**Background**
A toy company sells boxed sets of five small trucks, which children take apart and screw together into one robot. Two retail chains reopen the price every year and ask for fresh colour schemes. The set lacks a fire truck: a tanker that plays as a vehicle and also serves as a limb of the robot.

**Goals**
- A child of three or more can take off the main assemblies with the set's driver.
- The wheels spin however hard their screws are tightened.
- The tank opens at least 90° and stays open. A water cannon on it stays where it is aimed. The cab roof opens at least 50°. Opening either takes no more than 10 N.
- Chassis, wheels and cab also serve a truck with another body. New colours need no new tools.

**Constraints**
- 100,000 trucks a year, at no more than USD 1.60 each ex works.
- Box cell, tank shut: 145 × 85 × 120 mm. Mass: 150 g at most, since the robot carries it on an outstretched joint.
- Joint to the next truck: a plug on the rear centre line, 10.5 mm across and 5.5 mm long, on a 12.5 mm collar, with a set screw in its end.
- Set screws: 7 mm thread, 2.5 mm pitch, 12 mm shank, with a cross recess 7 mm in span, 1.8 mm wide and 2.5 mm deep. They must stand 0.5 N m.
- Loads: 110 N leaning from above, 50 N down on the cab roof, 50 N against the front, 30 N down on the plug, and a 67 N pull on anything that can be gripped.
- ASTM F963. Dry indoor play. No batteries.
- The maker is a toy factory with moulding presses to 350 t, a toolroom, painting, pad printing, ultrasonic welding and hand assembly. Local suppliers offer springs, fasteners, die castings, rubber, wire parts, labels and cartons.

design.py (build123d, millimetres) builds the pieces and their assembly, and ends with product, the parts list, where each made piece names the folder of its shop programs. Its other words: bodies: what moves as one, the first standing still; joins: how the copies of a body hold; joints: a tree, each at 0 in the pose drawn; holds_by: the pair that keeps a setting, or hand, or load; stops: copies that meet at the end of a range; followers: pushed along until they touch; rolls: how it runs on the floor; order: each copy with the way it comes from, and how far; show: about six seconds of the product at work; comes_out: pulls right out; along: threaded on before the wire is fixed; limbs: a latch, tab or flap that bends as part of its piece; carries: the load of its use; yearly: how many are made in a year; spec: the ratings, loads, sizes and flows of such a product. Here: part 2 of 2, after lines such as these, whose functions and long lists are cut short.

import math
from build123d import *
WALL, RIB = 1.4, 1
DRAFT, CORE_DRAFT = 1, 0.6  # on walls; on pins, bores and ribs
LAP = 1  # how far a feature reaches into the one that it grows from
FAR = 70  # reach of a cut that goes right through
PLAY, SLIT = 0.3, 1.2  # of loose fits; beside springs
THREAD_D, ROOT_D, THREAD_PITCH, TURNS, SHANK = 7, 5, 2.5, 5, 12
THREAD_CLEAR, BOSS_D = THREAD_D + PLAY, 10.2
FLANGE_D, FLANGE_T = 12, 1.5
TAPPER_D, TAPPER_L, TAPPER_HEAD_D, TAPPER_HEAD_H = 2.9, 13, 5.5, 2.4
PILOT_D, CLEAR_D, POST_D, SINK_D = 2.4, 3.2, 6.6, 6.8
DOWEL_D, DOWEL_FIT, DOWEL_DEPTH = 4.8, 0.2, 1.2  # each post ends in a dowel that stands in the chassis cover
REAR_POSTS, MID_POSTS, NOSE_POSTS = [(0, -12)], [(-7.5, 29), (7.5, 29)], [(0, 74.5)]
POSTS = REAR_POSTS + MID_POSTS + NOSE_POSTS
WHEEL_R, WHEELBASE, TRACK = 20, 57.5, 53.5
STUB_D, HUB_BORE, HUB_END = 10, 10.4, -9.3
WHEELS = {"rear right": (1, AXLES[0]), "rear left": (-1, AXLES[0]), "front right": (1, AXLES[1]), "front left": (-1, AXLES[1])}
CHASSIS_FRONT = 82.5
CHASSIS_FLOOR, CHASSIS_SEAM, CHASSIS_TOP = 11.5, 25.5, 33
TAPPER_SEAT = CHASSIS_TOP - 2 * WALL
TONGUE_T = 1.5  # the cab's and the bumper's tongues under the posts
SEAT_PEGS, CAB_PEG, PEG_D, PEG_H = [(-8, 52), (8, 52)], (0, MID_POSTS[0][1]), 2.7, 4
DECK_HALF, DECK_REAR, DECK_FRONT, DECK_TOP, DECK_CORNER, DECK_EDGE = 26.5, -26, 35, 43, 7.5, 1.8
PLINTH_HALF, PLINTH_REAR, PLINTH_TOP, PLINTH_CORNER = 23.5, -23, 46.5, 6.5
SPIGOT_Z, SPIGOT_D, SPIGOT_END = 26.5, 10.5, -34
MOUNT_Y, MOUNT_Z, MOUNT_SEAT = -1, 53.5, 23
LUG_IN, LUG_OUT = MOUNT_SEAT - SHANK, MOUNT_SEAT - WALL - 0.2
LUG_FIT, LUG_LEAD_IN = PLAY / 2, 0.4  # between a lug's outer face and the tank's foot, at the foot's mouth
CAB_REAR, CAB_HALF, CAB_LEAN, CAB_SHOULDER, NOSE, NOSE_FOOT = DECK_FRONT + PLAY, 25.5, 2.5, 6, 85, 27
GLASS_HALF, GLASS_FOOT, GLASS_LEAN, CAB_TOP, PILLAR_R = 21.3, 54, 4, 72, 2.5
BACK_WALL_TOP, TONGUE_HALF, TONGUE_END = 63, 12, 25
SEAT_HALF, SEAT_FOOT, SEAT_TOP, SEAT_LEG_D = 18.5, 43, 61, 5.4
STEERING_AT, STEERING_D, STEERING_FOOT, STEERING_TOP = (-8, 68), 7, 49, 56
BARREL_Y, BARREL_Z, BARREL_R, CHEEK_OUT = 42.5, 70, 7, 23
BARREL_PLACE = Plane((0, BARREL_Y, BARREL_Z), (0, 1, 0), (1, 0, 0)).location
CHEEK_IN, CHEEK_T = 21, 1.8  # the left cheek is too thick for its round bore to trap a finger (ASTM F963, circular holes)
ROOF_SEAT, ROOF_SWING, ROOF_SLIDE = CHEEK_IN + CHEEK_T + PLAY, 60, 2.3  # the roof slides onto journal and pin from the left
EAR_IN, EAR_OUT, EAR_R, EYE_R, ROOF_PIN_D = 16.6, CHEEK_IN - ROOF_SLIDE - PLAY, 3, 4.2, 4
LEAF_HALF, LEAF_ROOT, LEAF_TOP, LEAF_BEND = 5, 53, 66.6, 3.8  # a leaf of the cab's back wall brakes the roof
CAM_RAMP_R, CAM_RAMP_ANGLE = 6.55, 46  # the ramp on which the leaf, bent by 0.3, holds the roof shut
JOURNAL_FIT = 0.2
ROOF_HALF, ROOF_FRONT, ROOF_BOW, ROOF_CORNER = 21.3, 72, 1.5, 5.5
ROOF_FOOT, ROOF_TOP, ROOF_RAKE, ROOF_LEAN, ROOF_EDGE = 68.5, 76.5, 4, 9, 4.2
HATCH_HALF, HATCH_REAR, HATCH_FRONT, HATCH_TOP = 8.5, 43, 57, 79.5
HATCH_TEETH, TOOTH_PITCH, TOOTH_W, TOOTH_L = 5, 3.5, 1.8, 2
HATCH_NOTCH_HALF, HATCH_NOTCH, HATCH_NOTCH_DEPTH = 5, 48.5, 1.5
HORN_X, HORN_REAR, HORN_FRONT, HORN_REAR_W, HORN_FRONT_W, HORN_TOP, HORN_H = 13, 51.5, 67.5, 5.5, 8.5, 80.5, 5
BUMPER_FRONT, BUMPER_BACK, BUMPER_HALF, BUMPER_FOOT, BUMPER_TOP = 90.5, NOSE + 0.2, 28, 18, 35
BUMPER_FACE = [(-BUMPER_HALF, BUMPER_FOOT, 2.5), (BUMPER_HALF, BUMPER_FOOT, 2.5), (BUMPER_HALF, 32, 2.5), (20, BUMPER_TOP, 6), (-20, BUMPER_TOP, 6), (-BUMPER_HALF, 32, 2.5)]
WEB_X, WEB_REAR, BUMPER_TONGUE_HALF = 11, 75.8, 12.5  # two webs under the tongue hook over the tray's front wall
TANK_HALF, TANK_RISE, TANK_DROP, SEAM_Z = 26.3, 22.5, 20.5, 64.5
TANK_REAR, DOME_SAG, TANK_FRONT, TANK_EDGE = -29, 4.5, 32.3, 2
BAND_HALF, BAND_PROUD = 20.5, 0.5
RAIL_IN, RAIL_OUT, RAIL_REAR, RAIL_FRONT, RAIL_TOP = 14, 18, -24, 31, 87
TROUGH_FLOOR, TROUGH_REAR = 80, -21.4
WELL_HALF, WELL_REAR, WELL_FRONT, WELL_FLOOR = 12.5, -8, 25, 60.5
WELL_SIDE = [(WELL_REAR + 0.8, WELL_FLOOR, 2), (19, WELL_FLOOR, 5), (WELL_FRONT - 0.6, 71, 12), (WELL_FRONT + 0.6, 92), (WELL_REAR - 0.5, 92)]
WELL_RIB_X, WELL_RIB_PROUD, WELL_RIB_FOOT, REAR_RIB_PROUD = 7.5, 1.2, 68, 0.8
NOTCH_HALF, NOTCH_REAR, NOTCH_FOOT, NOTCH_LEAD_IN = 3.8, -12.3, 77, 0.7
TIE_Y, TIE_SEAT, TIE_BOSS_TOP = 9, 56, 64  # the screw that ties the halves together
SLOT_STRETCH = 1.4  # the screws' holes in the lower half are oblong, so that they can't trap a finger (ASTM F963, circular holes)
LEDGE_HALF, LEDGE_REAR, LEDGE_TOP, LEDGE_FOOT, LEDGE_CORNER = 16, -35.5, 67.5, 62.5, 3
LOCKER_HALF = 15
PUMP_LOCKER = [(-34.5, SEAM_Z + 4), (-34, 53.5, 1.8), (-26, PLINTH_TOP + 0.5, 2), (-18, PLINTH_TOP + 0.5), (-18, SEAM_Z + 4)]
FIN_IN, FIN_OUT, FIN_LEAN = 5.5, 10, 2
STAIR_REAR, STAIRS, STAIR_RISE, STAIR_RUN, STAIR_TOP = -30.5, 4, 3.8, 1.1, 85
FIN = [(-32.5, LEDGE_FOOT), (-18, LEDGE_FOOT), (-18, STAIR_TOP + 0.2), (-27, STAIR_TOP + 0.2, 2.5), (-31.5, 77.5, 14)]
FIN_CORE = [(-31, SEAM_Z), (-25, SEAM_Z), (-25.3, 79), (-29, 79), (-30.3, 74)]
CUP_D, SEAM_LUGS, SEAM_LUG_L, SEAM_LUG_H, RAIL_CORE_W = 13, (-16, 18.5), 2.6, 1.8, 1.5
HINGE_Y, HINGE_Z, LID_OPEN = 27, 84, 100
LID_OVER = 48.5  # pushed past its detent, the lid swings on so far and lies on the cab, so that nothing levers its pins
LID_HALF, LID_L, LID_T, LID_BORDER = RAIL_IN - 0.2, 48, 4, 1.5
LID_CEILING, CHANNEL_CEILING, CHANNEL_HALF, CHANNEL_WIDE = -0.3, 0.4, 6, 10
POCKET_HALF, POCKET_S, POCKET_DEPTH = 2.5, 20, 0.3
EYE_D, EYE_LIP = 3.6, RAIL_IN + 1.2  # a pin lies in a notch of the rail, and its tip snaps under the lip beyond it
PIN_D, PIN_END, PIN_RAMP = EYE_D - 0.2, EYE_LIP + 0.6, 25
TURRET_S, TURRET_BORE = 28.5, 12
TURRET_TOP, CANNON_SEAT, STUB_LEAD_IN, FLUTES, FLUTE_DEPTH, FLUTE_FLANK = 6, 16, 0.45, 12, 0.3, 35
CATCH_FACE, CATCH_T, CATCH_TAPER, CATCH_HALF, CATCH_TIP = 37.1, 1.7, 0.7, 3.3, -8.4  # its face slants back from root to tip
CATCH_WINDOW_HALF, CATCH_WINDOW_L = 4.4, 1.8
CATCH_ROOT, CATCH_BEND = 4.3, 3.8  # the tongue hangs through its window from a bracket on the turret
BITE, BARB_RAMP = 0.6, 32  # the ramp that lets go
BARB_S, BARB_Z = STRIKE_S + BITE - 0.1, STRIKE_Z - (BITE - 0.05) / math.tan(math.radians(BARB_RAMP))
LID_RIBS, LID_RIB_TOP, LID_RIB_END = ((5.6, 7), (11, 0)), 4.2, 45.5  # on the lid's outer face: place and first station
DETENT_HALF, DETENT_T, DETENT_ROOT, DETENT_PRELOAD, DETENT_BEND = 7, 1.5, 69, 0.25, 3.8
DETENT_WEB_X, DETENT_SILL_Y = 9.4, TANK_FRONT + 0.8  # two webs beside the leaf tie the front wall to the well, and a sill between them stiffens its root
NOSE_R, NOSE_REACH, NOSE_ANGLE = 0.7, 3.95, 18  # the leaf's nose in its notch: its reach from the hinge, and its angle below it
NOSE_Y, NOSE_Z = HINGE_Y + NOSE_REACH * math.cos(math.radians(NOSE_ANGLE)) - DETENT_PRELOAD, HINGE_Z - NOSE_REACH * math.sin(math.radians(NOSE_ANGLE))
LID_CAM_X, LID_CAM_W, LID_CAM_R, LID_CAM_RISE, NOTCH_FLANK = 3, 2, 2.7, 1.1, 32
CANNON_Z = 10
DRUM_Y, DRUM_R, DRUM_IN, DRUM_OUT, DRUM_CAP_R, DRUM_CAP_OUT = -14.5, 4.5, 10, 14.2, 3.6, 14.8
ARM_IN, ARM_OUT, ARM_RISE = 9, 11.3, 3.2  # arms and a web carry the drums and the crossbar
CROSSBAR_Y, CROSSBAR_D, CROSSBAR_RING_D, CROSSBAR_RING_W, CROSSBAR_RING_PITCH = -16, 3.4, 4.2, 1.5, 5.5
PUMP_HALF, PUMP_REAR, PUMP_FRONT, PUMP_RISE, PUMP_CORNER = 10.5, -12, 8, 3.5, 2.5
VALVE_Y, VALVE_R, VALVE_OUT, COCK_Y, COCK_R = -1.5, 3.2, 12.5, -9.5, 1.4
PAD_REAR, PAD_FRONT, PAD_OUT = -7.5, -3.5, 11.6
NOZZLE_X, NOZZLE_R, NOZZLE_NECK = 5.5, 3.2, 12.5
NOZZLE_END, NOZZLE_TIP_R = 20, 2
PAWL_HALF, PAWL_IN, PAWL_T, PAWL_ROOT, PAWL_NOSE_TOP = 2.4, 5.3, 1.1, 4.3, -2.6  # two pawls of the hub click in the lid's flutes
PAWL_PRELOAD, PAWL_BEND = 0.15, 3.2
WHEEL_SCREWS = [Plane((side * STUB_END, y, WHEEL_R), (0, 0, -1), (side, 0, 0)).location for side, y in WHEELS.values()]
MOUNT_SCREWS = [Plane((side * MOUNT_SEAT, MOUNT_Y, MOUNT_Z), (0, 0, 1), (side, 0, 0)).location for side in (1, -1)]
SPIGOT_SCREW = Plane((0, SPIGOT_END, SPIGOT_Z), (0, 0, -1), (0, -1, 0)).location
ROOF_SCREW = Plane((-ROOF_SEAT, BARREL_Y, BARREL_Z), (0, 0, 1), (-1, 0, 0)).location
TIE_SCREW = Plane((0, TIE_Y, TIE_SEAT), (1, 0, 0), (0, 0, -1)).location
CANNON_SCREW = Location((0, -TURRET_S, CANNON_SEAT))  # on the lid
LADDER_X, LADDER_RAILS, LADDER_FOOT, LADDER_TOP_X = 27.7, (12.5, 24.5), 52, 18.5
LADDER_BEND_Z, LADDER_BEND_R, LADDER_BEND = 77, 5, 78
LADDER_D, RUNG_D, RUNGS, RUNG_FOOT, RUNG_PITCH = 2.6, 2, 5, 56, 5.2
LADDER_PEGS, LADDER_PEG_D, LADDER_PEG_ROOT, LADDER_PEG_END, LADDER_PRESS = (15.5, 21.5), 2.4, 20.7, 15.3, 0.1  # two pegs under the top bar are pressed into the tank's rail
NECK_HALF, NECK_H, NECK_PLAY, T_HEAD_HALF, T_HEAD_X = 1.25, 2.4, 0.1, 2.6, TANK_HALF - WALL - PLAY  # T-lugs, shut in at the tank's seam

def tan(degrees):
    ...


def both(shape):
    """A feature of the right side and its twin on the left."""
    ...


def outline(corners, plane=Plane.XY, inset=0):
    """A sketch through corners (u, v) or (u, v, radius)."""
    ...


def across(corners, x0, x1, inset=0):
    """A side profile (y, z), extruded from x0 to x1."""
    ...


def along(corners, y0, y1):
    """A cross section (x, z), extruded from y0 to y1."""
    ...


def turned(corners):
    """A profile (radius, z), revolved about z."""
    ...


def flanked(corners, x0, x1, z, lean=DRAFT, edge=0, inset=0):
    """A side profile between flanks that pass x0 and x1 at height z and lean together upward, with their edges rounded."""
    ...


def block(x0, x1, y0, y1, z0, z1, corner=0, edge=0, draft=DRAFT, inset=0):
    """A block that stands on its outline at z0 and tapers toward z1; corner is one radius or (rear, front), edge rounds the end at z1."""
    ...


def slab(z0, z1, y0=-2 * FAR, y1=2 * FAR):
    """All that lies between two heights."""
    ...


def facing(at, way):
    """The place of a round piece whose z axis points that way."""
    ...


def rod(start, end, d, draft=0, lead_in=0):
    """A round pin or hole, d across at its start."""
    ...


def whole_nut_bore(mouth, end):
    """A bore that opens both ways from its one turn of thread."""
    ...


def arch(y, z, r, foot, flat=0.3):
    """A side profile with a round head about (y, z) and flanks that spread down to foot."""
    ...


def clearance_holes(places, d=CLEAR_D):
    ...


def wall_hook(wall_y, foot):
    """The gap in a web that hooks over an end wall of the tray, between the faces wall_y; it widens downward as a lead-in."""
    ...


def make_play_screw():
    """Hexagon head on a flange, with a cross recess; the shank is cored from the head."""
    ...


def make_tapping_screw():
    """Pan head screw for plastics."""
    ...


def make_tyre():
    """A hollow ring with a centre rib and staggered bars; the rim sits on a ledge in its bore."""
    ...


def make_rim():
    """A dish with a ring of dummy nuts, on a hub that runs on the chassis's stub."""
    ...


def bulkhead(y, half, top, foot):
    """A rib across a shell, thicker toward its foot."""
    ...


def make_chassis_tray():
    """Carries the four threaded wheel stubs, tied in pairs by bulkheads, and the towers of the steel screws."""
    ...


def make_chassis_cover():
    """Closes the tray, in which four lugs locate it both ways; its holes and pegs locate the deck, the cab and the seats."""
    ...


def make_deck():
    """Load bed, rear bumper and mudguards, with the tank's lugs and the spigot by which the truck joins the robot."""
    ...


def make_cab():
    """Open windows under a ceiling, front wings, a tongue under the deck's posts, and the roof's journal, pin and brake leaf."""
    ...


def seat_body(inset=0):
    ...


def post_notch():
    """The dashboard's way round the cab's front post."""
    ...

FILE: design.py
def make_seat_insert():
    """Bench and dashboard behind the windows; its legs stand over the chassis cover's pegs, and the cab holds it down."""
    x, y = STEERING_AT
    with BuildPart() as insert:
        add(seat_body())
        add(rod((x, y, STEERING_FOOT), (x, y, STEERING_TOP), STEERING_D, DRAFT, 0.4))
        add(rod((x, y, STEERING_TOP), (x, y, STEERING_TOP - 1), STEERING_D - 2 * WALL, 3), mode=Mode.SUBTRACT)
        add(seat_body(WALL), mode=Mode.SUBTRACT)
        add(rod((x, y, STEERING_FOOT - LAP), (x, y, STEERING_TOP - 1 - WALL), STEERING_D - 2 * WALL, DRAFT), mode=Mode.SUBTRACT)
        add(post_notch(), mode=Mode.SUBTRACT)
        for x, y in SEAT_PEGS:
            add(rod((x, y, CHASSIS_TOP), (x, y, STEERING_FOOT + 0.5), SEAT_LEG_D, -CORE_DRAFT))
            add(rod((x, y, CHASSIS_TOP), (x, y, STEERING_FOOT - 0.5), PEG_D + PLAY, CORE_DRAFT), mode=Mode.SUBTRACT)
    return insert.part


def roof_cap(inset=0):
    """The roof ahead of its barrel: bowed in front and rising toward it."""
    side = ROOF_FRONT - ROOF_BOW
    plan = [(-ROOF_HALF, TONGUE_END), (ROOF_HALF, TONGUE_END), (ROOF_HALF, side, ROOF_CORNER), (0, ROOF_FRONT, 150), (-ROOF_HALF, side, ROOF_CORNER)]
    with BuildPart() as cap:
        extrude(outline(plan, Plane.XY.offset(ROOF_FOOT), inset), ROOF_TOP - ROOF_FOOT - inset, taper=ROOF_LEAN)
        fillet(cap.faces().sort_by(Axis.Z)[-1].edges().sort_by(Axis.Y)[1:], ROOF_EDGE - inset)
        split(bisect_by=Plane.XZ.offset(-BARREL_Y - 0.6), keep=Keep.BOTTOM)
    return cap.part.rotate(Axis((0, BARREL_Y, ROOF_TOP), (1, 0, 0)), ROOF_RAKE)


def horn(inset=0):
    """A horn on the roof, which widens toward the front."""
    rear, front = HORN_REAR_W / 2, HORN_FRONT_W / 2
    plan = [(HORN_X - rear, HORN_REAR, 2.4), (HORN_X + rear, HORN_REAR, 2.4), (HORN_X + front, HORN_FRONT, 3), (HORN_X - front, HORN_FRONT, 3)]
    with BuildPart() as solid:
        extrude(outline(plan, Plane.XY.offset(HORN_TOP - HORN_H - inset), inset), HORN_H, taper=4)
        if not inset:
            fillet(solid.faces().sort_by(Axis.Z)[-1].edges(), 1.6)
    return solid.part


def under_roof():
    """All below the roof's rim and its barrel's rear edge."""
    return across([(0, DECK_TOP), (2 * FAR, DECK_TOP), (2 * FAR, CAB_TOP), (BARREL_Y, CAB_TOP), (BARREL_Y, BARREL_Z), (0, BARREL_Z)], -FAR, FAR)


def roof_room():
    """The roof's hollow between its cheeks."""
    with BuildPart() as room:
        add(roof_cap(WALL))
        add(rod((-CHEEK_OUT, BARREL_Y, BARREL_Z), (CHEEK_OUT, BARREL_Y, BARREL_Z), 2 * (BARREL_R - WALL)))
        add(block(-HATCH_HALF, HATCH_HALF, HATCH_NOTCH, HATCH_FRONT, CAB_TOP + 2, HATCH_TOP, inset=WALL))
        add(both(horn(WALL)))
        add(under_roof())
        add(flanked([(0, DECK_TOP), (2 * FAR, DECK_TOP), (2 * FAR, RAIL_TOP), (0, RAIL_TOP)], -CHEEK_IN, CHEEK_IN, BARREL_Z + BARREL_R - WALL, CORE_DRAFT), mode=Mode.INTERSECT)
    return room.part


def make_roof():
    """Tips up on its barrel: an eye takes the cab's pin, the left cheek runs on its journal, and a cam rib rides on its leaf."""
    left, eye_out, mid_wall = PLAY - ROOF_SEAT, EAR_IN - PLAY, BARREL_R - WALL / 2
    axis = lambda x: (x, BARREL_Y, BARREL_Z)
    barrel = turned([(0, left), (FLANGE_D / 2, left), (BARREL_R, left + 0.1, 0.5), (BARREL_R, CHEEK_OUT - 0.2, 1), (0, CHEEK_OUT)])
    rear, front, foot, top = BARREL_Y - EYE_R, BARREL_Y + EYE_R, BARREL_Z - EYE_R, BARREL_Z + mid_wall - 0.3
    eye = [(rear, foot, EYE_R - 0.3), (front, foot, EYE_R - 0.3), (front + 0.2, top), (BARREL_Y - 2, top), (rear - 0.2, BARREL_Z + EYE_R)]
    with BuildPart() as cam_rib:
        add(block(-RIB, RIB, BARREL_Y - 2 * BARREL_R, BARREL_Y - 3, BARREL_Z + BARREL_R, BACK_WALL_TOP))
        add(barrel.moved(BARREL_PLACE), mode=Mode.INTERSECT)
        split(bisect_by=Plane(axis(0), z_dir=Plane.XZ.rotated((CAM_RAMP_ANGLE, 0, 0)).z_dir).offset(CAM_RAMP_R), keep=Keep.BOTTOM)
    with BuildPart() as roof:
        add(roof_cap())
        add(under_roof(), mode=Mode.SUBTRACT)
        add(barrel.moved(BARREL_PLACE))
        add(block(-HATCH_HALF, HATCH_HALF, HATCH_REAR, HATCH_FRONT, ROOF_TOP - LAP, HATCH_TOP, 0.8, 0.4, 4))
        with BuildSketch(Plane.XY.offset(ROOF_TOP)):
            with Locations((0, HATCH_FRONT)), GridLocations(TOOTH_PITCH, 0, HATCH_TEETH, 1):
                Rectangle(TOOTH_W, 2 * TOOTH_L)
        extrude(amount=HATCH_TOP - ROOF_TOP, taper=4)
        add(block(-HATCH_NOTCH_HALF, HATCH_NOTCH_HALF, HATCH_REAR - LAP, HATCH_NOTCH, HATCH_TOP + 0.1, HATCH_TOP - HATCH_NOTCH_DEPTH, draft=4), mode=Mode.SUBTRACT)
        add(both(horn()))
        add(roof_room(), mode=Mode.SUBTRACT)
        add([cam_rib.part, flanked(eye, eye_out - WALL, eye_out, BARREL_Z, -CORE_DRAFT)])
        add([rod(axis(-CHEEK_OUT), axis(LAP - CHEEK_IN), STUB_D + JOURNAL_FIT), rod(axis(0), axis(EAR_IN), ROOF_PIN_D + JOURNAL_FIT)], mode=Mode.SUBTRACT)
    return roof.part


def bumper_body(inset=0):
    with BuildPart() as body:
        extrude(-outline(BUMPER_FACE, Plane.XZ.offset(-BUMPER_BACK), inset).face(), BUMPER_FRONT - BUMPER_BACK - inset, taper=2)
        if not inset:
            fillet(body.faces().sort_by(Axis.Y)[-1].edges(), 1.6)
    return body.part


def bumper_hook():
    return wall_hook((CHASSIS_FRONT - WALL, CHASSIS_FRONT), BUMPER_FOOT + LAP)


def make_bumper():
    """A hollow bar on a channel: its tongue is clamped under the cab's front post, and its webs hook into the chassis."""
    hole, root, web_foot, web_top = NOSE_POSTS[0][1], BUMPER_FRONT - LAP, BUMPER_FOOT + LAP, CHASSIS_TOP + TONGUE_T / 2
    grown = (root - hole - POST_D / 2) * tan(CORE_DRAFT)
    with BuildPart() as bumper:
        add(bumper_body())
        add(bumper_body(WALL), mode=Mode.SUBTRACT)
        with BuildSketch(Plane.XZ.offset(-root)):
            with Locations((0, CHASSIS_TOP + TONGUE_T / 2)):
                Rectangle(2 * BUMPER_TONGUE_HALF, TONGUE_T + 2 * grown)
        extrude(amount=root - hole + POST_D / 2 + 0.5, taper=CORE_DRAFT)
        with BuildSketch(Plane.XZ.offset(-root)):
            with Locations((0, (web_foot + web_top) / 2)), GridLocations(2 * WEB_X, 0, 2, 1):
                Rectangle(WALL + 2 * grown, web_top - web_foot)
        extrude(amount=root - WEB_REAR, taper=CORE_DRAFT)
        add(bumper_hook(), mode=Mode.SUBTRACT)
        add(clearance_holes(NOSE_POSTS, DOWEL_D + PLAY), mode=Mode.SUBTRACT)
    return bumper.part


def tank_oval(way, inset=0):
    """The upper (1) or lower (-1) half of the tank's outside, or of the room in it."""
    r, rear, front, flat = TANK_HALF - inset, TANK_REAR + inset, TANK_FRONT - inset, 2
    with BuildPart() as oval:
        with BuildSketch() as half_plan:
            with BuildLine():
                Polyline((flat, rear), (0, rear), (0, front), (flat, front), (r, front - 0.9), (r, rear + DOME_SAG))
                TangentArc((flat, rear), (r, rear + DOME_SAG), tangent=(1, tan(2)))
            make_face()
            fillet(half_plan.vertices().group_by(Axis.X)[-1], TANK_EDGE - inset)
        revolve(axis=Axis((0, 0, 0), (0, -way, 0)), revolution_arc=180)
        scale(by=(1, 1, ((TANK_RISE if way > 0 else TANK_DROP) - inset) / r), about=(0, 0, 0))
    return oval.part.moved(Location((0, 0, SEAM_Z)))


def ledge(end, inset=0):
    """The platform under the rear steps, from the seam to its top or its foot."""
    return block(-LEDGE_HALF, LEDGE_HALF, LEDGE_REAR, RAIL_REAR + 2, SEAM_Z, end, (LEDGE_CORNER, 0), 0.7, inset=inset)


def stair_profile():
    corners = [(TROUGH_REAR + LAP, STAIR_TOP), (TROUGH_REAR + LAP, SEAM_Z), (STAIR_REAR - 0.1, SEAM_Z)]
    for k in range(STAIRS):
        y, z = STAIR_REAR + k * STAIR_RUN, LEDGE_TOP + (k + 1) * STAIR_RISE
        corners += [(y + 0.1, z, 0.8), (y + STAIR_RUN, z)]
    return corners + [(STAIR_REAR + STAIRS * STAIR_RUN + 0.1, STAIR_TOP, 0.8)]


def trough():
    """Where the lid lies between the rails; its end rests on a sill at the rear."""
    sill, top = HINGE_Z - LID_T / 2, RAIL_TOP + LAP
    side = [(TROUGH_REAR + 2.2, TROUGH_FLOOR), (DECK_FRONT, TROUGH_FLOOR), (DECK_FRONT, top), (TROUGH_REAR - 0.2, top), (TROUGH_REAR, sill), (TROUGH_REAR + 2, sill)]
    return flanked(side, -RAIL_IN, RAIL_IN, HINGE_Z, -DRAFT)


def tank_well(grow=0):
    """The well under the lid, or its outside."""
    return flanked(WELL_SIDE, -WELL_HALF, WELL_HALF, TROUGH_FLOOR, -2, WALL / 2, -grow)


def tank_top_room(wall=WALL):
    """The hollow of the upper half: under the lid's trough, behind it, and in the ledge, the steps and the rails."""
    core_x, back, sky = (RAIL_IN + RAIL_OUT) / 2, TROUGH_REAR - wall, RAIL_TOP + LAP
    behind_steps = [(STAIR_REAR + WALL, SEAM_Z), (back - 0.2, SEAM_Z), (back - 0.6, STAIR_TOP - 2), (STAIR_REAR + STAIRS * STAIR_RUN + 1.2, STAIR_TOP - 2), (STAIR_REAR + WALL + 0.2, LEDGE_TOP + 2)]
    with BuildPart() as room:
        add(tank_oval(1, wall))
        add(across([(back, TROUGH_FLOOR - wall), (FAR, TROUGH_FLOOR - wall), (FAR, sky), (-FAR, sky), (-FAR, STAIR_TOP - wall), (back - 0.2, STAIR_TOP - wall)], -FAR, FAR), mode=Mode.SUBTRACT)
        add(ledge(LEDGE_TOP, wall))
        add(flanked(behind_steps, WALL - FIN_OUT, FIN_OUT - WALL, SEAM_Z, FIN_LEAN))
        add(both(flanked(FIN_CORE, FIN_IN + RIB, FIN_OUT - WALL, SEAM_Z, FIN_LEAN)))
        add(both(block(core_x - RAIL_CORE_W / 2, core_x + RAIL_CORE_W / 2, RAIL_REAR + 4, LADDER_PEGS[0] - LADDER_PEG_D, TROUGH_FLOOR - 4, HINGE_Z)))
    return room.part


def pin_notch():
    """Open at the top: it guides a pin of the lid down and carries it."""
    r, top = EYE_D / 2, RAIL_TOP + 0.1
    side = [(HINGE_Y - r, HINGE_Z - r, r - 0.05), (HINGE_Y + r, HINGE_Z - r, r - 0.05), (HINGE_Y + r + 0.05, top), (HINGE_Y - r - 0.05, top)]
    with BuildPart() as notch:
        add(across(side, RAIL_IN - LAP, RAIL_OUT))
        add(along([(0, TROUGH_FLOOR), (EYE_LIP, TROUGH_FLOOR), (EYE_LIP, top - 0.7), (EYE_LIP + 0.4, top), (0, top)], 0, FAR), mode=Mode.INTERSECT)
    return notch.part


def pin_eye():
    """Open at the bottom: its roof holds the pin's tip down."""
    return across(arch(HINGE_Y, HINGE_Z, EYE_D / 2, TROUGH_FLOOR - 4, 0.05), EYE_LIP, EYE_LIP + SLIT)


def detent_way():
    """Frees the detent's leaf from the tank's front wall and the trough's floor."""
    half = DETENT_HALF + SLIT + 0.3
    return block(-half, half, NOSE_Y - NOSE_R - SLIT, DECK_FRONT, TROUGH_FLOOR + LAP, DETENT_ROOT)


def detent_leaf():
    tip, top, foot, root = NOSE_Y - NOSE_R, NOSE_Z + NOSE_R, DETENT_ROOT - LAP / 2, TANK_FRONT - 0.15
    side = [(root - DETENT_T, foot), (root, foot), (NOSE_Y + DETENT_T - 0.1, top, 0.6), (tip, top, NOSE_R), (tip, NOSE_Z - 0.3, NOSE_R), (NOSE_Y - 0.1, NOSE_Z - 1.2)]
    return flanked(side, -DETENT_HALF, DETENT_HALF, DETENT_ROOT)


def catch_notch():
    """The catch's barb goes under its rear edge, which leans back along the barb's swing and is chamfered."""
    side = [(NOTCH_REAR + 0.15, NOTCH_FOOT), (WELL_REAR + LAP, NOTCH_FOOT), (WELL_REAR + LAP, TROUGH_FLOOR), (NOTCH_REAR - 0.1 - NOTCH_LEAD_IN, TROUGH_FLOOR), (NOTCH_REAR - 0.1, TROUGH_FLOOR - NOTCH_LEAD_IN), (NOTCH_REAR, TROUGH_FLOOR - WALL)]
    return flanked(side, -NOTCH_HALF, NOTCH_HALF, TROUGH_FLOOR, -DRAFT)


def ladder_path():
    """Foot; start, middle and end of the bend; and top end of a rail, as (x, z)."""
    on_bend = lambda a: (LADDER_X - LADDER_BEND_R * (1 - math.cos(math.radians(a))), LADDER_BEND_Z + LADDER_BEND_R * math.sin(math.radians(a)))
    x, z = on_bend(LADDER_BEND)
    return (LADDER_X, LADDER_FOOT), on_bend(0), on_bend(LADDER_BEND / 2), (x, z), (LADDER_TOP_X, z + (x - LADDER_TOP_X) / tan(LADDER_BEND))


def ladder_holes(x):
    """The pegs' holes with their lead-ins, out to x; they are hexagons, whose flats give to a tight peg without cracking."""
    flats, end, z = LADDER_PEG_D - LADDER_PRESS, LADDER_PEG_END - 0.2, ladder_path()[-1][1]
    with BuildPart() as hole:
        with BuildSketch(Plane.XY.offset(end)):
            RegularPolygon(flats / 2, 6, major_radius=False, rotation=30)
        extrude(amount=RAIL_OUT - end)
        add(turned([(0, RAIL_OUT - 0.4), (flats / 2 - 0.1, RAIL_OUT - 0.4), (flats / 2 + 0.3, RAIL_OUT), (flats / 2 + 0.3, x), (0, x)]))
    return [hole.part.moved(Plane((0, y, z), (0, 0, 1), (1, 0, 0)).location) for y in LADDER_PEGS]


def tie_boss():
    """The nut of the screw that ties the halves; it is rounded into the well's floor on both sides."""
    r, foot, under = BOSS_D / 2, TIE_SEAT + WALL, WELL_FLOOR - WALL
    side = [(r - (under - foot) * tan(DRAFT), foot), (r, under, WALL / 2), (r + LAP, under), (r + LAP, WELL_FLOOR), (r, WELL_FLOOR, WALL / 2), (r - (TIE_BOSS_TOP - WELL_FLOOR) * tan(DRAFT), TIE_BOSS_TOP)]
    return turned([(0, foot), *side, (0, TIE_BOSS_TOP)]).moved(Location((0, TIE_Y)))


def make_tank_top():
    """Upper half of the tank: rails with the hinge's eyes, the lid's trough, well and detent, the rear steps and the ledge under them."""
    rib_face, rear_face = WELL_FRONT - WELL_RIB_PROUD, WELL_REAR + REAR_RIB_PROUD
    rear_rib = [(WELL_REAR - 0.6, TROUGH_FLOOR), (rear_face, TROUGH_FLOOR, 0.4), (rear_face + 0.8, WELL_FLOOR - 0.3), (WELL_REAR + LAP, WELL_FLOOR - 0.3), (WELL_REAR, WELL_FLOOR + 2)]
    front_rib = [(WELL_FRONT + 0.6, TROUGH_FLOOR), (rib_face, TROUGH_FLOOR, 0.6), (rib_face - 0.3, WELL_RIB_FOOT), (rib_face + 0.1, WELL_RIB_FOOT), (WELL_FRONT + 0.3, WELL_RIB_FOOT + 5)]
    detent_web = [(WELL_FRONT - 5, SEAM_Z), (TANK_FRONT - LAP, SEAM_Z), (TANK_FRONT - WALL - 0.3, TROUGH_FLOOR - LAP), (WELL_FRONT, TROUGH_FLOOR - LAP)]
    with BuildPart() as band:
        add(tank_oval(1, -BAND_PROUD))
        add(block(RAIL_OUT - 1.5, BAND_HALF + 0.3, RAIL_REAR + 1.8, RAIL_FRONT - 1.2, SEAM_Z + LAP, RAIL_TOP), mode=Mode.INTERSECT)
    with BuildPart() as well_wall:
        add(tank_well(WALL))
        add(slab(TROUGH_FLOOR - WALL / 2, 2 * FAR), mode=Mode.SUBTRACT)
    with BuildPart() as top:
        add(tank_oval(1))
        add(slab(STAIR_TOP, 2 * FAR), mode=Mode.SUBTRACT)
        add(both(band.part))
        add(both(block(RAIL_IN - 0.4, RAIL_OUT + 0.2, RAIL_REAR, RAIL_FRONT, TROUGH_FLOOR - 4, RAIL_TOP, 1.9, 1.4)))
        add(ledge(LEDGE_TOP))
        add(both(flanked(FIN, FIN_IN, FIN_OUT, LEDGE_TOP, FIN_LEAN, 0.9)))
        add(across(stair_profile(), -FIN_IN - 1.5, FIN_IN + 1.5))
        add(slab(0, SEAM_Z), mode=Mode.SUBTRACT)
        add(trough(), mode=Mode.SUBTRACT)
        add(tank_top_room(), mode=Mode.SUBTRACT)
        add(well_wall.part)
        add(both(flanked(detent_web, DETENT_WEB_X - RIB / 2, DETENT_WEB_X + RIB / 2, SEAM_Z, -CORE_DRAFT)))
        add(block(-DETENT_WEB_X - RIB, DETENT_WEB_X + RIB, TANK_FRONT - LAP, DETENT_SILL_Y, SEAM_Z, DETENT_ROOT - 0.2))
        add(tank_well(), mode=Mode.SUBTRACT)
        for rib in (front_rib, rear_rib):
            add(both(flanked(rib, WELL_RIB_X - RIB / 2, WELL_RIB_X + RIB / 2, TROUGH_FLOOR, CORE_DRAFT)))
        add(tie_boss())
        add(whole_nut_bore(WALL, TIE_BOSS_TOP - TIE_SEAT).moved(TIE_SCREW), mode=Mode.SUBTRACT)
        add(catch_notch(), mode=Mode.SUBTRACT)
        add(both(pin_notch()), mode=Mode.SUBTRACT)
        add(both(pin_eye()), mode=Mode.SUBTRACT)
        add(detent_way(), mode=Mode.SUBTRACT)
        add(detent_leaf())
        add(ladder_holes(RAIL_OUT + 0.3), mode=Mode.SUBTRACT)
    return top.part


def lug_room(z0, z1, draft, grow=0):
    half = BOSS_D / 2 + PLAY + grow
    return block(LUG_IN - PLAY - grow, LUG_OUT + LUG_FIT + grow, MOUNT_Y - half, MOUNT_Y + half, z0, z1, draft=draft)


def lug_way():
    """The opening through which a lug of the deck stands in the tank; it widens upward."""
    return lug_room(PLINTH_TOP + LUG_LEAD_IN, SEAM_Z, -CORE_DRAFT)


def lug_mouth():
    """The lead-in under it."""
    return lug_room(PLINTH_TOP, PLINTH_TOP + LUG_LEAD_IN, 45, LUG_LEAD_IN)


def screw_slot(seat, shift=0):
    """A play screw's way through the wall under its flange; it is stretched along the seat's x."""
    with BuildPart() as slot:
        with BuildSketch(Plane(seat)), Locations((shift, 0)):
            SlotCenterToCenter(SLOT_STRETCH, THREAD_CLEAR)
        extrude(amount=WALL + LAP, both=True)
    return slot.part


def mount_slot():
    """It is stretched upward only, so that the screw still holds the tank down."""
    return screw_slot(MOUNT_SCREWS[0], SLOT_STRETCH / 2)


def tank_bottom_room(wall=WALL):
    with BuildPart() as room:
        add(tank_oval(-1, wall))
        add(slab(0, PLINTH_TOP + wall), mode=Mode.SUBTRACT)
        add(flanked(PUMP_LOCKER, -LOCKER_HALF, LOCKER_HALF, SEAM_Z, -DRAFT, WALL, wall))
        add(slab(SEAM_Z, RAIL_TOP), mode=Mode.SUBTRACT)
    return room.part


def screw_recess(grow=0):
    """Room for a side screw's flange under the tank's bulge, or the wall behind it."""
    return rod((MOUNT_SEAT - grow, MOUNT_Y, MOUNT_Z), (TANK_HALF + 2, MOUNT_Y, MOUNT_Z), FLANGE_D + 2 * (PLAY + grow), -DRAFT)


def tie_cup(grow=0):
    """Takes the head of the screw that ties the halves together."""
    return rod((0, TIE_Y, PLINTH_TOP), (0, TIE_Y, TIE_SEAT + grow), CUP_D + 2 * grow, DRAFT)


def ladder_notches():
    half = NECK_HALF + PLAY / 2
    return [block(T_HEAD_X, LADDER_X, y - half, y + half, SEAM_Z + 0.1, SEAM_Z - NECK_H - 2 * NECK_PLAY, draft=0) for y in LADDER_RAILS]


def make_tank_bottom():
    """Lower half of the tank: pump locker, two feet that the side screws clamp, and lugs that locate the upper half."""
    foot_half, inside = BOSS_D / 2 + PLAY + WALL, TANK_HALF - WALL
    with BuildPart() as inner_walls:
        add(both(screw_recess(WALL)))
        for y in SEAM_LUGS:
            add(both(block(inside - SEAM_LUG_L - 0.3, TANK_HALF, y - RIB * 0.7, y + RIB * 0.7, MOUNT_Z - 3, SEAM_Z, draft=CORE_DRAFT)))
            add(bulkhead(y, inside - SEAM_LUG_L + 0.3, WELL_FLOOR - WALL - 0.6, PLINTH_TOP + LAP))
        add(tank_oval(-1, WALL / 2), mode=Mode.INTERSECT)
    with BuildPart() as bottom:
        add(tank_oval(-1))
        add(slab(0, PLINTH_TOP), mode=Mode.SUBTRACT)
        add(flanked(PUMP_LOCKER, -LOCKER_HALF, LOCKER_HALF, SEAM_Z, -DRAFT, 1.6))
        add(ledge(LEDGE_FOOT))
        add(slab(SEAM_Z, RAIL_TOP), mode=Mode.SUBTRACT)
        add(both(block(LUG_IN - PLAY - WALL, MOUNT_SEAT, MOUNT_Y - foot_half, MOUNT_Y + foot_half, MOUNT_Z + 4, PLINTH_TOP, draft=CORE_DRAFT)))
        add(tank_bottom_room(), mode=Mode.SUBTRACT)
        add(inner_walls.part)
        for y in SEAM_LUGS:
            add(both(block(inside - SEAM_LUG_L, inside - 0.1, y - RIB / 2, y + RIB / 2, SEAM_Z, SEAM_Z + SEAM_LUG_H, draft=2)))
        add(ladder_notches(), mode=Mode.SUBTRACT)
        add(tie_cup(WALL))
        add(tie_cup(), mode=Mode.SUBTRACT)
        add(screw_slot(TIE_SCREW), mode=Mode.SUBTRACT)
        add(both(lug_way()) + both(lug_mouth()), mode=Mode.SUBTRACT)
        add(both(screw_recess()), mode=Mode.SUBTRACT)
        add(both(mount_slot()), mode=Mode.SUBTRACT)
    return bottom.part


def lid_room():
    """The recess inside the lid's border, the channel and pocket in it, and the hollow of the turret."""
    x, end = LID_HALF - LID_BORDER, LID_BORDER - LID_L
    with BuildPart() as room:
        add(block(-x, x, end, 0, -LID_T / 2, LID_CEILING, 0.6, draft=3))
        add(block(-CHANNEL_HALF, CHANNEL_HALF, -TURRET_S - LAP, -0.6, LID_CEILING, CHANNEL_CEILING, draft=10))
        add(block(-CHANNEL_WIDE, CHANNEL_WIDE, end + 1, -TURRET_S, LID_CEILING, CHANNEL_CEILING, draft=10))
        add(block(-POCKET_HALF, POCKET_HALF, -TURRET_S, -POCKET_S, CHANNEL_CEILING, CHANNEL_CEILING + POCKET_DEPTH, draft=10))
        add(rod((0, -TURRET_S, -LAP), (0, -TURRET_S, TURRET_TOP - WALL), TURRET_BORE, 3))
    return room.part


def catch_window():
    return block(-CATCH_WINDOW_HALF, CATCH_WINDOW_HALF, -CATCH_FACE - CATCH_T - CATCH_WINDOW_L, SLIT - CATCH_FACE, LID_T / 2, LID_CEILING, 0.6, draft=0)

def catch_tongue():
    """Its lead-in runs out to a round tip that swings well inside the notch's edge."""
    face, half, top, wall = -CATCH_FACE, LID_T / 2, TURRET_TOP - 0.1, -TURRET_S - TURRET_BORE / 2 - 0.3
    neck, tip = face - CATCH_T - 0.1, face - CATCH_TAPER
    side = [(face + SLIT - 0.05, CATCH_ROOT, 0.4), (face + SLIT, half), (wall, half), (wall, top), (face - CATCH_T + 0.03, top, 1),
            (neck, BARB_Z + (BARB_S + neck) / tan(BARB_RAMP)), (-BARB_S, BARB_Z), (tip - 0.55, CATCH_TIP, 0.4), (tip, CATCH_TIP, 0.25), (face, CATCH_ROOT, 0.5)]
    return flanked(side, -CATCH_HALF, CATCH_HALF, BARB_Z, -CORE_DRAFT)


def lid_cam():
    """An eccentric on the lid's knuckle, with a notch in which the detent's nose sits when the lid stands open."""
    at = math.radians(LID_OPEN - NOSE_ANGLE)
    y, z = NOSE_REACH * math.cos(at), NOSE_REACH * math.sin(at) - NOSE_R / math.cos(math.radians(NOTCH_FLANK))
    with BuildPart() as cam:
        add(flanked(arch(0, LID_CAM_RISE, LID_CAM_R, 0, 0.05), LID_CAM_X - LID_CAM_W / 2, LID_CAM_X + LID_CAM_W / 2, LID_T / 2))
        add(across([(y, z), (y + LID_T, z + LID_T * tan(NOTCH_FLANK)), (y - LID_T, z + LID_T * tan(NOTCH_FLANK))], 0, LID_HALF), mode=Mode.SUBTRACT)
    return cam.part


def stub_r(z):
    """The radius of the lid's stub at a height over its hinge."""
    return STUB_D / 2 + (CANNON_SEAT - z) * tan(CORE_DRAFT)


def make_lid():
    """Bordered panel with snap-in hinge pins and detent cams, the cannon's fluted stub, and a catch tongue whose barb is moulded through a window."""
    half, wide = LID_T / 2, LAP / tan(FLUTE_FLANK)
    turret = lambda z: (0, -TURRET_S, z)
    with BuildPart() as pin:  # its ramp faces down when the lid stands open
        add(rod((LID_HALF, 0, 0), (PIN_END, 0, 0), PIN_D))
        split(bisect_by=Plane((EYE_LIP - 0.1, PIN_D / 2, 0), z_dir=(1, tan(PIN_RAMP), 0)), keep=Keep.BOTTOM)
    with BuildPart() as flute:
        for z in (TURRET_TOP, CANNON_SEAT):
            floor = stub_r(z) - FLUTE_DEPTH
            with BuildSketch(Plane.XY.offset(z)):
                Polygon((floor, 0), (floor + LAP, -wide), (floor + LAP, wide), align=None)
        loft()
    stub = turned([(0, TURRET_TOP), (stub_r(TURRET_TOP), TURRET_TOP), (stub_r(CANNON_SEAT - 0.8), CANNON_SEAT - 0.8), (STUB_D / 2 - STUB_LEAD_IN, CANNON_SEAT), (0, CANNON_SEAT)])
    with BuildPart() as lid:
        add(across([(-LID_L, -half), (half, -half), (half, half, half), (-LID_L, half, 0.6)], -LID_HALF, LID_HALF))
        add(both(lid_cam()))
        for x, start in LID_RIBS:
            add(both(flanked([(-LID_RIB_END, half), (-start, half), (-start - 7, LID_RIB_TOP, 5), (6 - LID_RIB_END, LID_RIB_TOP, 5)], x - WALL / 2, x + WALL / 2, half)))
        add(both(pin.part))
        add(rod(turret(half), turret(TURRET_TOP), TURRET_BORE + 2 * WALL, 3, 0.4))
        add(stub.moved(Location(turret(0))))  # the screw seats on it and leaves the cannon free
        with Locations(turret(0)), PolarLocations(0, FLUTES):
            add(flute.part, mode=Mode.SUBTRACT)
        add([lid_room(), catch_window()], mode=Mode.SUBTRACT)
        add(catch_tongue())
        add(whole_nut_bore(0, CANNON_SEAT - TURRET_TOP + WALL).moved(CANNON_SCREW), mode=Mode.SUBTRACT)
    return lid.part


def lobe(y, r, x0, x1):
    """A round lobe across the cannon, with slightly coned ends."""
    return turned([(0, x0), (r, x0 + 0.2, 0.5), (r, x1 - 0.3, 0.7), (0, x1)]).moved(Plane.YZ.location).moved(Location((0, y, 0)))


def cannon_room():
    """The hollows of pump, drums, valves and nozzles, all open toward the lid."""
    below, valve, nozzle = -DRUM_R - LAP, VALVE_R - WALL, NOZZLE_R - WALL - 0.2
    with BuildPart() as room:
        add(block(-PUMP_HALF, PUMP_HALF, PUMP_REAR, PUMP_FRONT, below, PUMP_RISE, PUMP_CORNER, inset=WALL))
        add(both(flanked(arch(DRUM_Y, 0, DRUM_R / 2, below), DRUM_IN + WALL, DRUM_OUT - WALL, 0, 2)))
        add(both(block(PUMP_HALF - 3, VALVE_OUT - WALL, VALVE_Y - valve, VALVE_Y + valve, below, valve - 0.3, draft=2)))
        add(both(block(NOZZLE_X - nozzle, NOZZLE_X + nozzle, PUMP_FRONT + 0.2, NOZZLE_NECK - WALL, below, nozzle, draft=2)))
    return room.part


def cannon_bore():
    """The hub's bore, widened to the flat faces of the pawls."""
    foot, top = TURRET_TOP - CANNON_Z, CANNON_SEAT - CANNON_Z
    return rod((0, 0, foot), (0, 0, top), HUB_BORE + 0.1, -CORE_DRAFT) + block(-PAWL_IN, PAWL_IN, -PAWL_HALF, PAWL_HALF, foot + PLAY, top, draft=-CORE_DRAFT)


def pawl_room():
    """A pawl hangs in it, with slits beside and behind."""
    half = PAWL_HALF + SLIT + 0.1
    return block(PAWL_HALF, PAWL_IN + PAWL_T + SLIT + 0.2, -half, half, TURRET_TOP - CANNON_Z - 0.1, PAWL_ROOT, draft=CORE_DRAFT)


def pawl_nose():
    """It fits a flute, and is ramped underneath to ride onto the stub."""
    foot, tip, root = TURRET_TOP - CANNON_Z + PLAY, stub_r(TURRET_TOP + 1) - FLUTE_DEPTH - PAWL_PRELOAD, PAWL_IN + 0.2
    half = (root - tip) / tan(FLUTE_FLANK)
    with BuildPart() as nose:
        extrude(outline([(tip, 0, 0.3), (root, -half), (root, half)], Plane.XY.offset(foot)), PAWL_NOSE_TOP - foot, dir=(0, 0, 1))
        split(bisect_by=Plane((tip + 0.5, 0, foot), z_dir=(1, 0, 1)), keep=Keep.TOP)
    return nose.part


def make_cannon():
    """Twin nozzles on a pump body with two hose drums; hollow underneath, with a hub that clicks round on the lid's stub. It squirts nothing."""
    foot, top, hub = TURRET_TOP - CANNON_Z, CANNON_SEAT - PLAY - CANNON_Z, HUB_BORE / 2 + WALL
    saddle_x, saddle_y = PAWL_IN + PAWL_T + SLIT + WALL + 0.2, PAWL_HALF + SLIT + WALL + 0.1
    nozzle = turned([(0, PUMP_FRONT - LAP), (NOZZLE_R, PUMP_FRONT - LAP), (NOZZLE_R, NOZZLE_NECK, 1.5), (NOZZLE_TIP_R - 0.2, NOZZLE_NECK + 1), (NOZZLE_TIP_R - 0.5, NOZZLE_END - 2.6),
                     (NOZZLE_TIP_R, NOZZLE_END - 2.3), (NOZZLE_TIP_R, NOZZLE_END - 0.2, 0.5), (0, NOZZLE_END)])
    bar = lambda x: (x, CROSSBAR_Y, 0)
    with BuildPart() as cannon:
        add(block(-PUMP_HALF, PUMP_HALF, PUMP_REAR, PUMP_FRONT, 0, PUMP_RISE, PUMP_CORNER, 1.2))
        add(block(-PUMP_HALF, PUMP_HALF, PUMP_REAR, PUMP_FRONT, 0, -PUMP_RISE, PUMP_CORNER))
        for end in (ARM_RISE, -ARM_RISE):
            add(both(block(ARM_IN, ARM_OUT, DRUM_Y, PAD_REAR + LAP, 0, end)))
        add(block(-DRUM_IN, DRUM_IN, CROSSBAR_Y, PUMP_REAR + LAP, 0, WALL))
        add(both(block(PUMP_HALF - LAP, PAD_OUT, PAD_REAR, PAD_FRONT, 0, -PUMP_RISE)))
        add(both(lobe(DRUM_Y, DRUM_R, DRUM_IN, DRUM_OUT)))
        add(both(lobe(DRUM_Y, DRUM_CAP_R, DRUM_IN + LAP, DRUM_CAP_OUT)))
        add(both(lobe(VALVE_Y, VALVE_R, PUMP_HALF - WALL, VALVE_OUT)))
        add(both(lobe(COCK_Y, COCK_R, PUMP_HALF - LAP, VALVE_OUT)))
        add(rod(bar(-DRUM_IN - LAP), bar(DRUM_IN + LAP), CROSSBAR_D))
        with GridLocations(CROSSBAR_RING_PITCH, 0, 3, 1):
            add(rod(bar(-CROSSBAR_RING_W / 2), bar(CROSSBAR_RING_W / 2), CROSSBAR_RING_D))
        add(both(nozzle.rotate(Axis.X, -90).moved(Location((NOZZLE_X, 0, 0)))))
        add(cannon_room(), mode=Mode.SUBTRACT)
        add(turned([(0, foot), (hub - 0.1, foot), (hub + 0.05, PUMP_RISE - LAP), (hub - 0.05, top), (0, top)]))
        add(block(-hub / 2, hub / 2, hub - WALL, PUMP_FRONT - LAP, -PUMP_RISE, PUMP_RISE - LAP, draft=-CORE_DRAFT))  # joins the hub to the front wall
        add(block(-saddle_x, saddle_x, -saddle_y, saddle_y, PUMP_RISE - LAP, top, 1.5, 0.5))  # the pawls' root
        add(both(pawl_room()), mode=Mode.SUBTRACT)
        add(both(block(PAWL_IN - 0.2, PAWL_IN + PAWL_T, -PAWL_HALF, PAWL_HALF, foot + PLAY, PAWL_ROOT, draft=-CORE_DRAFT)))
        add(cannon_bore(), mode=Mode.SUBTRACT)
        add(both(pawl_nose()))
    return cannon.part


def make_ladder():
    """Two round rails that bend over the tank's shoulder, five rungs, a top bar, two pegs and two T-lugs."""
    *_, end, tip = ladder_path()
    r, run, upright, (rear, front) = LADDER_D / 2, math.dist(end, tip), LADDER_BEND_Z - LADDER_FOOT, LADDER_RAILS
    slope, lug_top = Location((end[0], 0, end[1]), (0, -LADDER_BEND, 0)), SEAM_Z - NECK_PLAY
    with BuildPart() as rail:
        with BuildSketch(Plane((LADDER_X, 0, LADDER_BEND_Z))):
            Circle(r)
        revolve(axis=Axis((LADDER_X - LADDER_BEND_R, 0, LADDER_BEND_Z), (0, -1, 0)), revolution_arc=LADDER_BEND)
        add(turned([(0, 0), (r, 0), (r, upright, 0.8), (0, upright)]).moved(Location((LADDER_X, 0, LADDER_BEND_Z), (180, 0, 0))))
        add(rod((0, 0, 0), (0, 0, run), LADDER_D).moved(slope))
    with BuildPart() as pegs:
        add([rod((LADDER_PEG_ROOT, y, tip[1]), (LADDER_PEG_END, y, tip[1]), LADDER_PEG_D, lead_in=0.3) for y in LADDER_PEGS])
        split(bisect_by=Plane(slope * Plane.YZ.offset(r - 0.05).location), keep=Keep.BOTTOM)
    with BuildPart() as ladder:
        with Locations(*[(0, y, 0) for y in LADDER_RAILS]):
            add(rail.part)
        with Locations(*[(LADDER_X, 0, RUNG_FOOT + k * RUNG_PITCH) for k in range(RUNGS)]):
            add(rod((0, rear, 0), (0, front, 0), RUNG_D))
        add(along([(0, run - LADDER_D), (r - 0.05, run - LADDER_D, 1), (r - 0.05, run), (-0.4, run)], rear, front).moved(slope))  # flat underneath
        add(block(RAIL_OUT + 0.15, tip[0] + PLAY, rear, front, tip[1] - 0.4, tip[1] + r - 0.05, draft=0))  # the bar's edge lies against the tank's rail
        add(pegs.part)
        for y in LADDER_RAILS:  # the necks are chamfered to find their notches
            left, right, lug_foot = y - NECK_HALF, y + NECK_HALF, lug_top - NECK_H
            add(across([(left, lug_top), (right, lug_top), (right, lug_foot + 0.6), (right - 0.5, lug_foot), (left + 0.5, lug_foot), (left, lug_foot + 0.6)], T_HEAD_X, LADDER_X))
            add(block(T_HEAD_X - WALL, T_HEAD_X, y - T_HEAD_HALF, y + T_HEAD_HALF, lug_top - 0.1, lug_foot + 0.7, draft=0))
    return ladder.part


LID_PLACE = Location((0, HINGE_Y, HINGE_Z), (-LID_OPEN, 0, 0))
CANNON_PLACE = LID_PLACE * Location((0, -TURRET_S, CANNON_Z))
PLAY_SCREWS = [*WHEEL_SCREWS, *MOUNT_SCREWS, SPIGOT_SCREW, ROOF_SCREW, TIE_SCREW, LID_PLACE * CANNON_SCREW]

if __name__ == "__main__":
    tyre, rim, play_screw, tapping_screw = make_tyre(), make_rim(), make_play_screw(), make_tapping_screw()
    wheel_places = [facing((side * TRACK / 2, y, WHEEL_R), (side, 0, 0)) for side, y in WHEELS.values()]
    assembly = Compound(children=[
        Location() * make_chassis_tray(),  # Chassis tray-1
        Location() * make_chassis_cover(),  # Chassis cover-1
        Location() * make_deck(),  # Deck-1
        Location() * make_cab(),  # Cab-1
        Location() * make_seat_insert(),  # Seat insert-1
        Location() * make_roof(),  # Roof-1
        Location() * make_bumper(),  # Bumper-1
        Location() * make_tank_bottom(),  # Tank bottom-1
        Location() * make_tank_top(),  # Tank top-1
        Location() * make_ladder(),  # Ladder-1
        LID_PLACE * make_lid(),  # Lid-1
        CANNON_PLACE * make_cannon(),  # Cannon-1
        *[place * tyre for place in wheel_places],  # Tyre
        *[place * rim for place in wheel_places],  # Rim
        *[seat * play_screw for seat in PLAY_SCREWS],  # Play screw
        *[facing((x, y, TAPPER_SEAT), (0, 0, -1)) * tapping_screw for x, y in POSTS],  # Tapping screw
    ])

ORANGE, GREEN, GREY, YELLOW, WHITE = "#ff7f0e plastic", "#a0f050 plastic", "#aeaaac plastic", "#faee28 plastic", "#fbf2f4 plastic"


def moulded(name, material, finish):
    return {name: {"folder": name.lower().replace(" ", "_"), "material": material, "finish": finish}}


def put(*copies, way=(0, 0, 1), travel=60):
    return {"put": list(copies), "from": list(way), "travel": travel}


def screw_in(k):
    seat = Plane(PLAY_SCREWS[k - 1])
    return {**put(f"Play screw-{k}", way=seat.z_dir, travel=2 * SHANK), "lead": THREAD_PITCH, "at": list(seat.origin)}


def spring(name, of, corners, root, axis, bend, on, place=Location()):
    """A tongue that bends about its root as part of its piece, and the copy that it bears on."""
    frame = Plane(place)
    at = frame.from_local_coords(root)
    box = [[pick(pair) for pair in zip(*corners)] for pick in (min, max)]
    return {"name": name, "of": of, "box": box, "at": list(at), "axis": list(frame.from_local_coords(axis) - frame.origin), "range": [0, bend]}, on


SIDES = {"right": 1, "left": -1}
# Bend at rest and at most, and what it gives: catch 0 and 0.6 mm, 5 N on the barb, lets go at about 7 N; lid detent 0.25 and 0.8 mm, 4.5 N, 20 mN m;
# roof leaf 0.3 and 0.7 mm, about 10 mN m; cannon pawls 0.15 and 0.45 mm, 2.7 N each, 30 mN m. None sees more than 25 MPa.
SPRINGS = [
    spring("catch", "Lid-1", [(-CATCH_HALF - 0.5, -BARB_S - 0.5, CATCH_TIP - 1), (CATCH_HALF + 0.5, 0.5 - CATCH_FACE, CATCH_ROOT - 0.5)], (0, -CATCH_FACE - CATCH_T / 2, CATCH_ROOT - 0.5), (1, 0, 0), CATCH_BEND, "Tank top-1", LID_PLACE),
    spring("lid detent", "Tank top-1", [(-DETENT_HALF - 0.5, NOSE_Y - NOSE_R - 0.5, DETENT_ROOT + 0.1), (DETENT_HALF + 0.5, TANK_FRONT + 1, RAIL_TOP)], (0, TANK_FRONT - DETENT_T / 2, DETENT_ROOT), (-1, 0, 0), DETENT_BEND, "Lid-1"),
    spring("roof leaf", "Cab-1", [(-LEAF_HALF - 0.5, CAB_REAR, LEAF_ROOT + 0.1), (LEAF_HALF + 0.5, CAB_REAR + 3, LEAF_TOP + 1)], (0, CAB_REAR + 1, LEAF_ROOT), (1, 0, 0), LEAF_BEND, "Roof-1"),
    *[spring(f"{name} cannon pawl", "Cannon-1", [(side * 4, -PAWL_HALF - 0.5, -DRUM_R), (side * (PAWL_IN + PAWL_T + 0.6), PAWL_HALF + 0.5, PAWL_ROOT - 0.1)],
             (side * (PAWL_IN + PAWL_T / 2), 0, PAWL_ROOT), (0, -side, 0), PAWL_BEND, "Lid-1", CANNON_PLACE) for name, side in SIDES.items()],
]
PULL_TEST = 67  # N, the tension test for toys of ASTM F963
NUMBERED_WHEELS = [(k, name, side, y) for k, (name, (side, y)) in enumerate(WHEELS.items(), 1)]

# Nothing is electric: no supply, motor, cable or board. Every axis is moved by hand.
product = {
    "name": "Screw-together fire sprinkler truck of a 5-in-1 robot set",
    "yearly": 100000,
    "pieces": {
        **moulded("Chassis tray", "ABS", GREY),
        **moulded("Chassis cover", "ABS", GREY),
        **moulded("Deck", "ABS", ORANGE),
        **moulded("Cab", "ABS", ORANGE),
        **moulded("Seat insert", "ABS", GREY),
        **moulded("Roof", "ABS", GREEN),
        **moulded("Bumper", "ABS", GREEN),
        **moulded("Tank bottom", "ABS", ORANGE),
        **moulded("Tank top", "ABS", ORANGE),
        **moulded("Ladder", "PP", WHITE),
        **moulded("Lid", "ABS", ORANGE),
        **moulded("Cannon", "ABS", WHITE),
        **moulded("Tyre", "PP", GREY),
        **moulded("Rim", "ABS", ORANGE),
        **moulded("Play screw", "ABS", YELLOW),
        "Tapping screw": {"bought": f"TAPPING {TAPPER_D}x{TAPPER_L}"},
    },
    "bodies": {
        "frame": ["Chassis tray-1"],
        **{f"{name} wheel": [f"Tyre-{k}", f"Rim-{k}"] for k, name, _, _ in NUMBERED_WHEELS},
        "lid": ["Lid-1", "Play screw-10"],
        "cannon": ["Cannon-1"],
        "roof": ["Roof-1"],
        "spigot screw": ["Play screw-7"],
    },
    "joins": [[f"Rim-{k}", f"Tyre-{k}", "snap"] for k, _, _, _ in NUMBERED_WHEELS] + [["Lid-1", "Tank top-1", "snap"], ["Ladder-1", "Tank top-1", "press"]],
    "joints": [
        *[{"name": f"{name} wheel", "type": "hinge", "on": "frame", "moves": f"{name} wheel", "at": [side * TRACK / 2, y, WHEEL_R], "axis": [1, 0, 0]} for _, name, side, y in NUMBERED_WHEELS],
        {"name": "lid", "type": "hinge", "on": "frame", "moves": "lid", "at": [0, HINGE_Y, HINGE_Z], "axis": [1, 0, 0], "range": [-LID_OVER, LID_OPEN], "holds_by": ["lid detent", "Lid-1"]},
        {"name": "cannon", "type": "hinge", "on": "lid", "moves": "cannon", "at": list(CANNON_PLACE.position), "axis": list(Plane(CANNON_PLACE).z_dir), "holds_by": ["right cannon pawl", "Lid-1"]},
        {"name": "roof", "type": "hinge", "on": "frame", "moves": "roof", "at": [0, BARREL_Y, BARREL_Z], "axis": [1, 0, 0], "range": [0, ROOF_SWING], "holds_by": ["roof leaf", "Roof-1"]},
        {"name": "spigot screw", "type": "screw", "on": "frame", "moves": "spigot screw", "at": [0, SPIGOT_END, SPIGOT_Z], "axis": [0, -1, 0], "pitch": THREAD_PITCH, "range": [0, 360 * SHANK / THREAD_PITCH], "comes_out": True},
    ],
    "limbs": [limb for limb, _ in SPRINGS],
    # each tongue springs back against the piece that bends it
    "followers": [{"joint": limb["name"], "between": [limb["name"], other], "toward": -1} for limb, other in SPRINGS],
    "stops": [
        {"joint": "lid", "at": -LID_OVER, "between": ["Play screw-10", "Roof-1"]},
        {"joint": "lid", "at": LID_OPEN, "between": ["Lid-1", "Tank top-1"]},
        {"joint": "roof", "at": 0, "between": ["Roof-1", "Cab-1"]},
        {"joint": "roof", "at": ROOF_SWING, "between": ["Roof-1", "Cab-1"]},
    ],
    "rolls": {"along": [0, 1, 0], "wheels": [[f"{name} wheel", f"Tyre-{k}"] for k, name, _, _ in NUMBERED_WHEELS]},
    "order": [
        {"put": ["Chassis tray-1"]},
        put("Chassis cover-1"),
        put("Seat insert-1", "Bumper-1"),
        put("Cab-1"),
        put("Deck-1"),
        put(*[f"Tapping screw-{k}" for k in range(1, len(POSTS) + 1)], way=(0, 0, -1), travel=40),
        {"put": ["Roof-1"], "path": [[-ROOF_SLIDE, 0, 0], [0, 0, 30]]},
        screw_in(8),
        {"group": "lid", "steps": [{"put": ["Lid-1"]}, put("Cannon-1", way=Plane(CANNON_PLACE).z_dir, travel=25), screw_in(10)]},
        {"group": "tank", "steps": [
            {"put": ["Tank top-1"]},
            put("@lid", travel=30),
            put("Ladder-1", way=(1, 0, 0), travel=20),
            put("Tank bottom-1", way=(0, 0, -1)),
            screw_in(9)]},
        put("@tank"),
        screw_in(5),
        screw_in(6),
        *[step for k, name, side, _ in NUMBERED_WHEELS for step in (
            {"group": name, "steps": [{"put": [f"Tyre-{k}"]}, put(f"Rim-{k}", way=(side, 0, 0), travel=25)]},
            put(f"@{name}", way=(side, 0, 0), travel=30),
            screw_in(k))],
        screw_in(7),
    ],
    "show": [
        {"move": {"roll": 60, "lid": LID_OPEN}, "seconds": 1.4},
        {"move": {"cannon": 60}, "seconds": 0.8},
        {"move": {"cannon": -60, "roof": ROOF_SWING}, "seconds": 1.1},
        {"move": {"cannon": 0, "roof": 0, "spigot screw": 1080}, "seconds": 1},
        {"move": {"lid": 0, "spigot screw": 0}, "seconds": 1},
        {"move": {"roll": 0}, "seconds": 1},
    ],
    "carries": [{"on": ["Tank top-1"], "newtons": 110}],  # a child leans on it for a moment; on the cannon, this puts 30 MPa into the shut lid's ribs
    "spec": {
        "grams": 115,
        "loads": [
            {"on": "Roof-1", "newtons": 50, "way": [0, 0, -1], "at": [0, HORN_REAR, HATCH_TOP]},
            {"on": "Deck-1", "newtons": 30, "way": [0, 0, -1], "at": [0, SPIGOT_END, SPIGOT_Z]},
            {"on": "Deck-1", "newtons": PULL_TEST, "way": [0, -1, 0], "at": [0, SPIGOT_END, SPIGOT_Z]},
            {"on": "Bumper-1", "newtons": 50, "way": [0, -1, 0], "at": [0, BUMPER_FRONT, NOSE_FOOT]},
            {"on": "Bumper-1", "newtons": PULL_TEST, "way": [0, 1, 0], "at": [0, BUMPER_FRONT - WALL, BUMPER_FOOT + WALL]},
            {"joint": "lid", "newtons": 10},
            {"joint": "roof", "newtons": 10},
        ],
    },
}
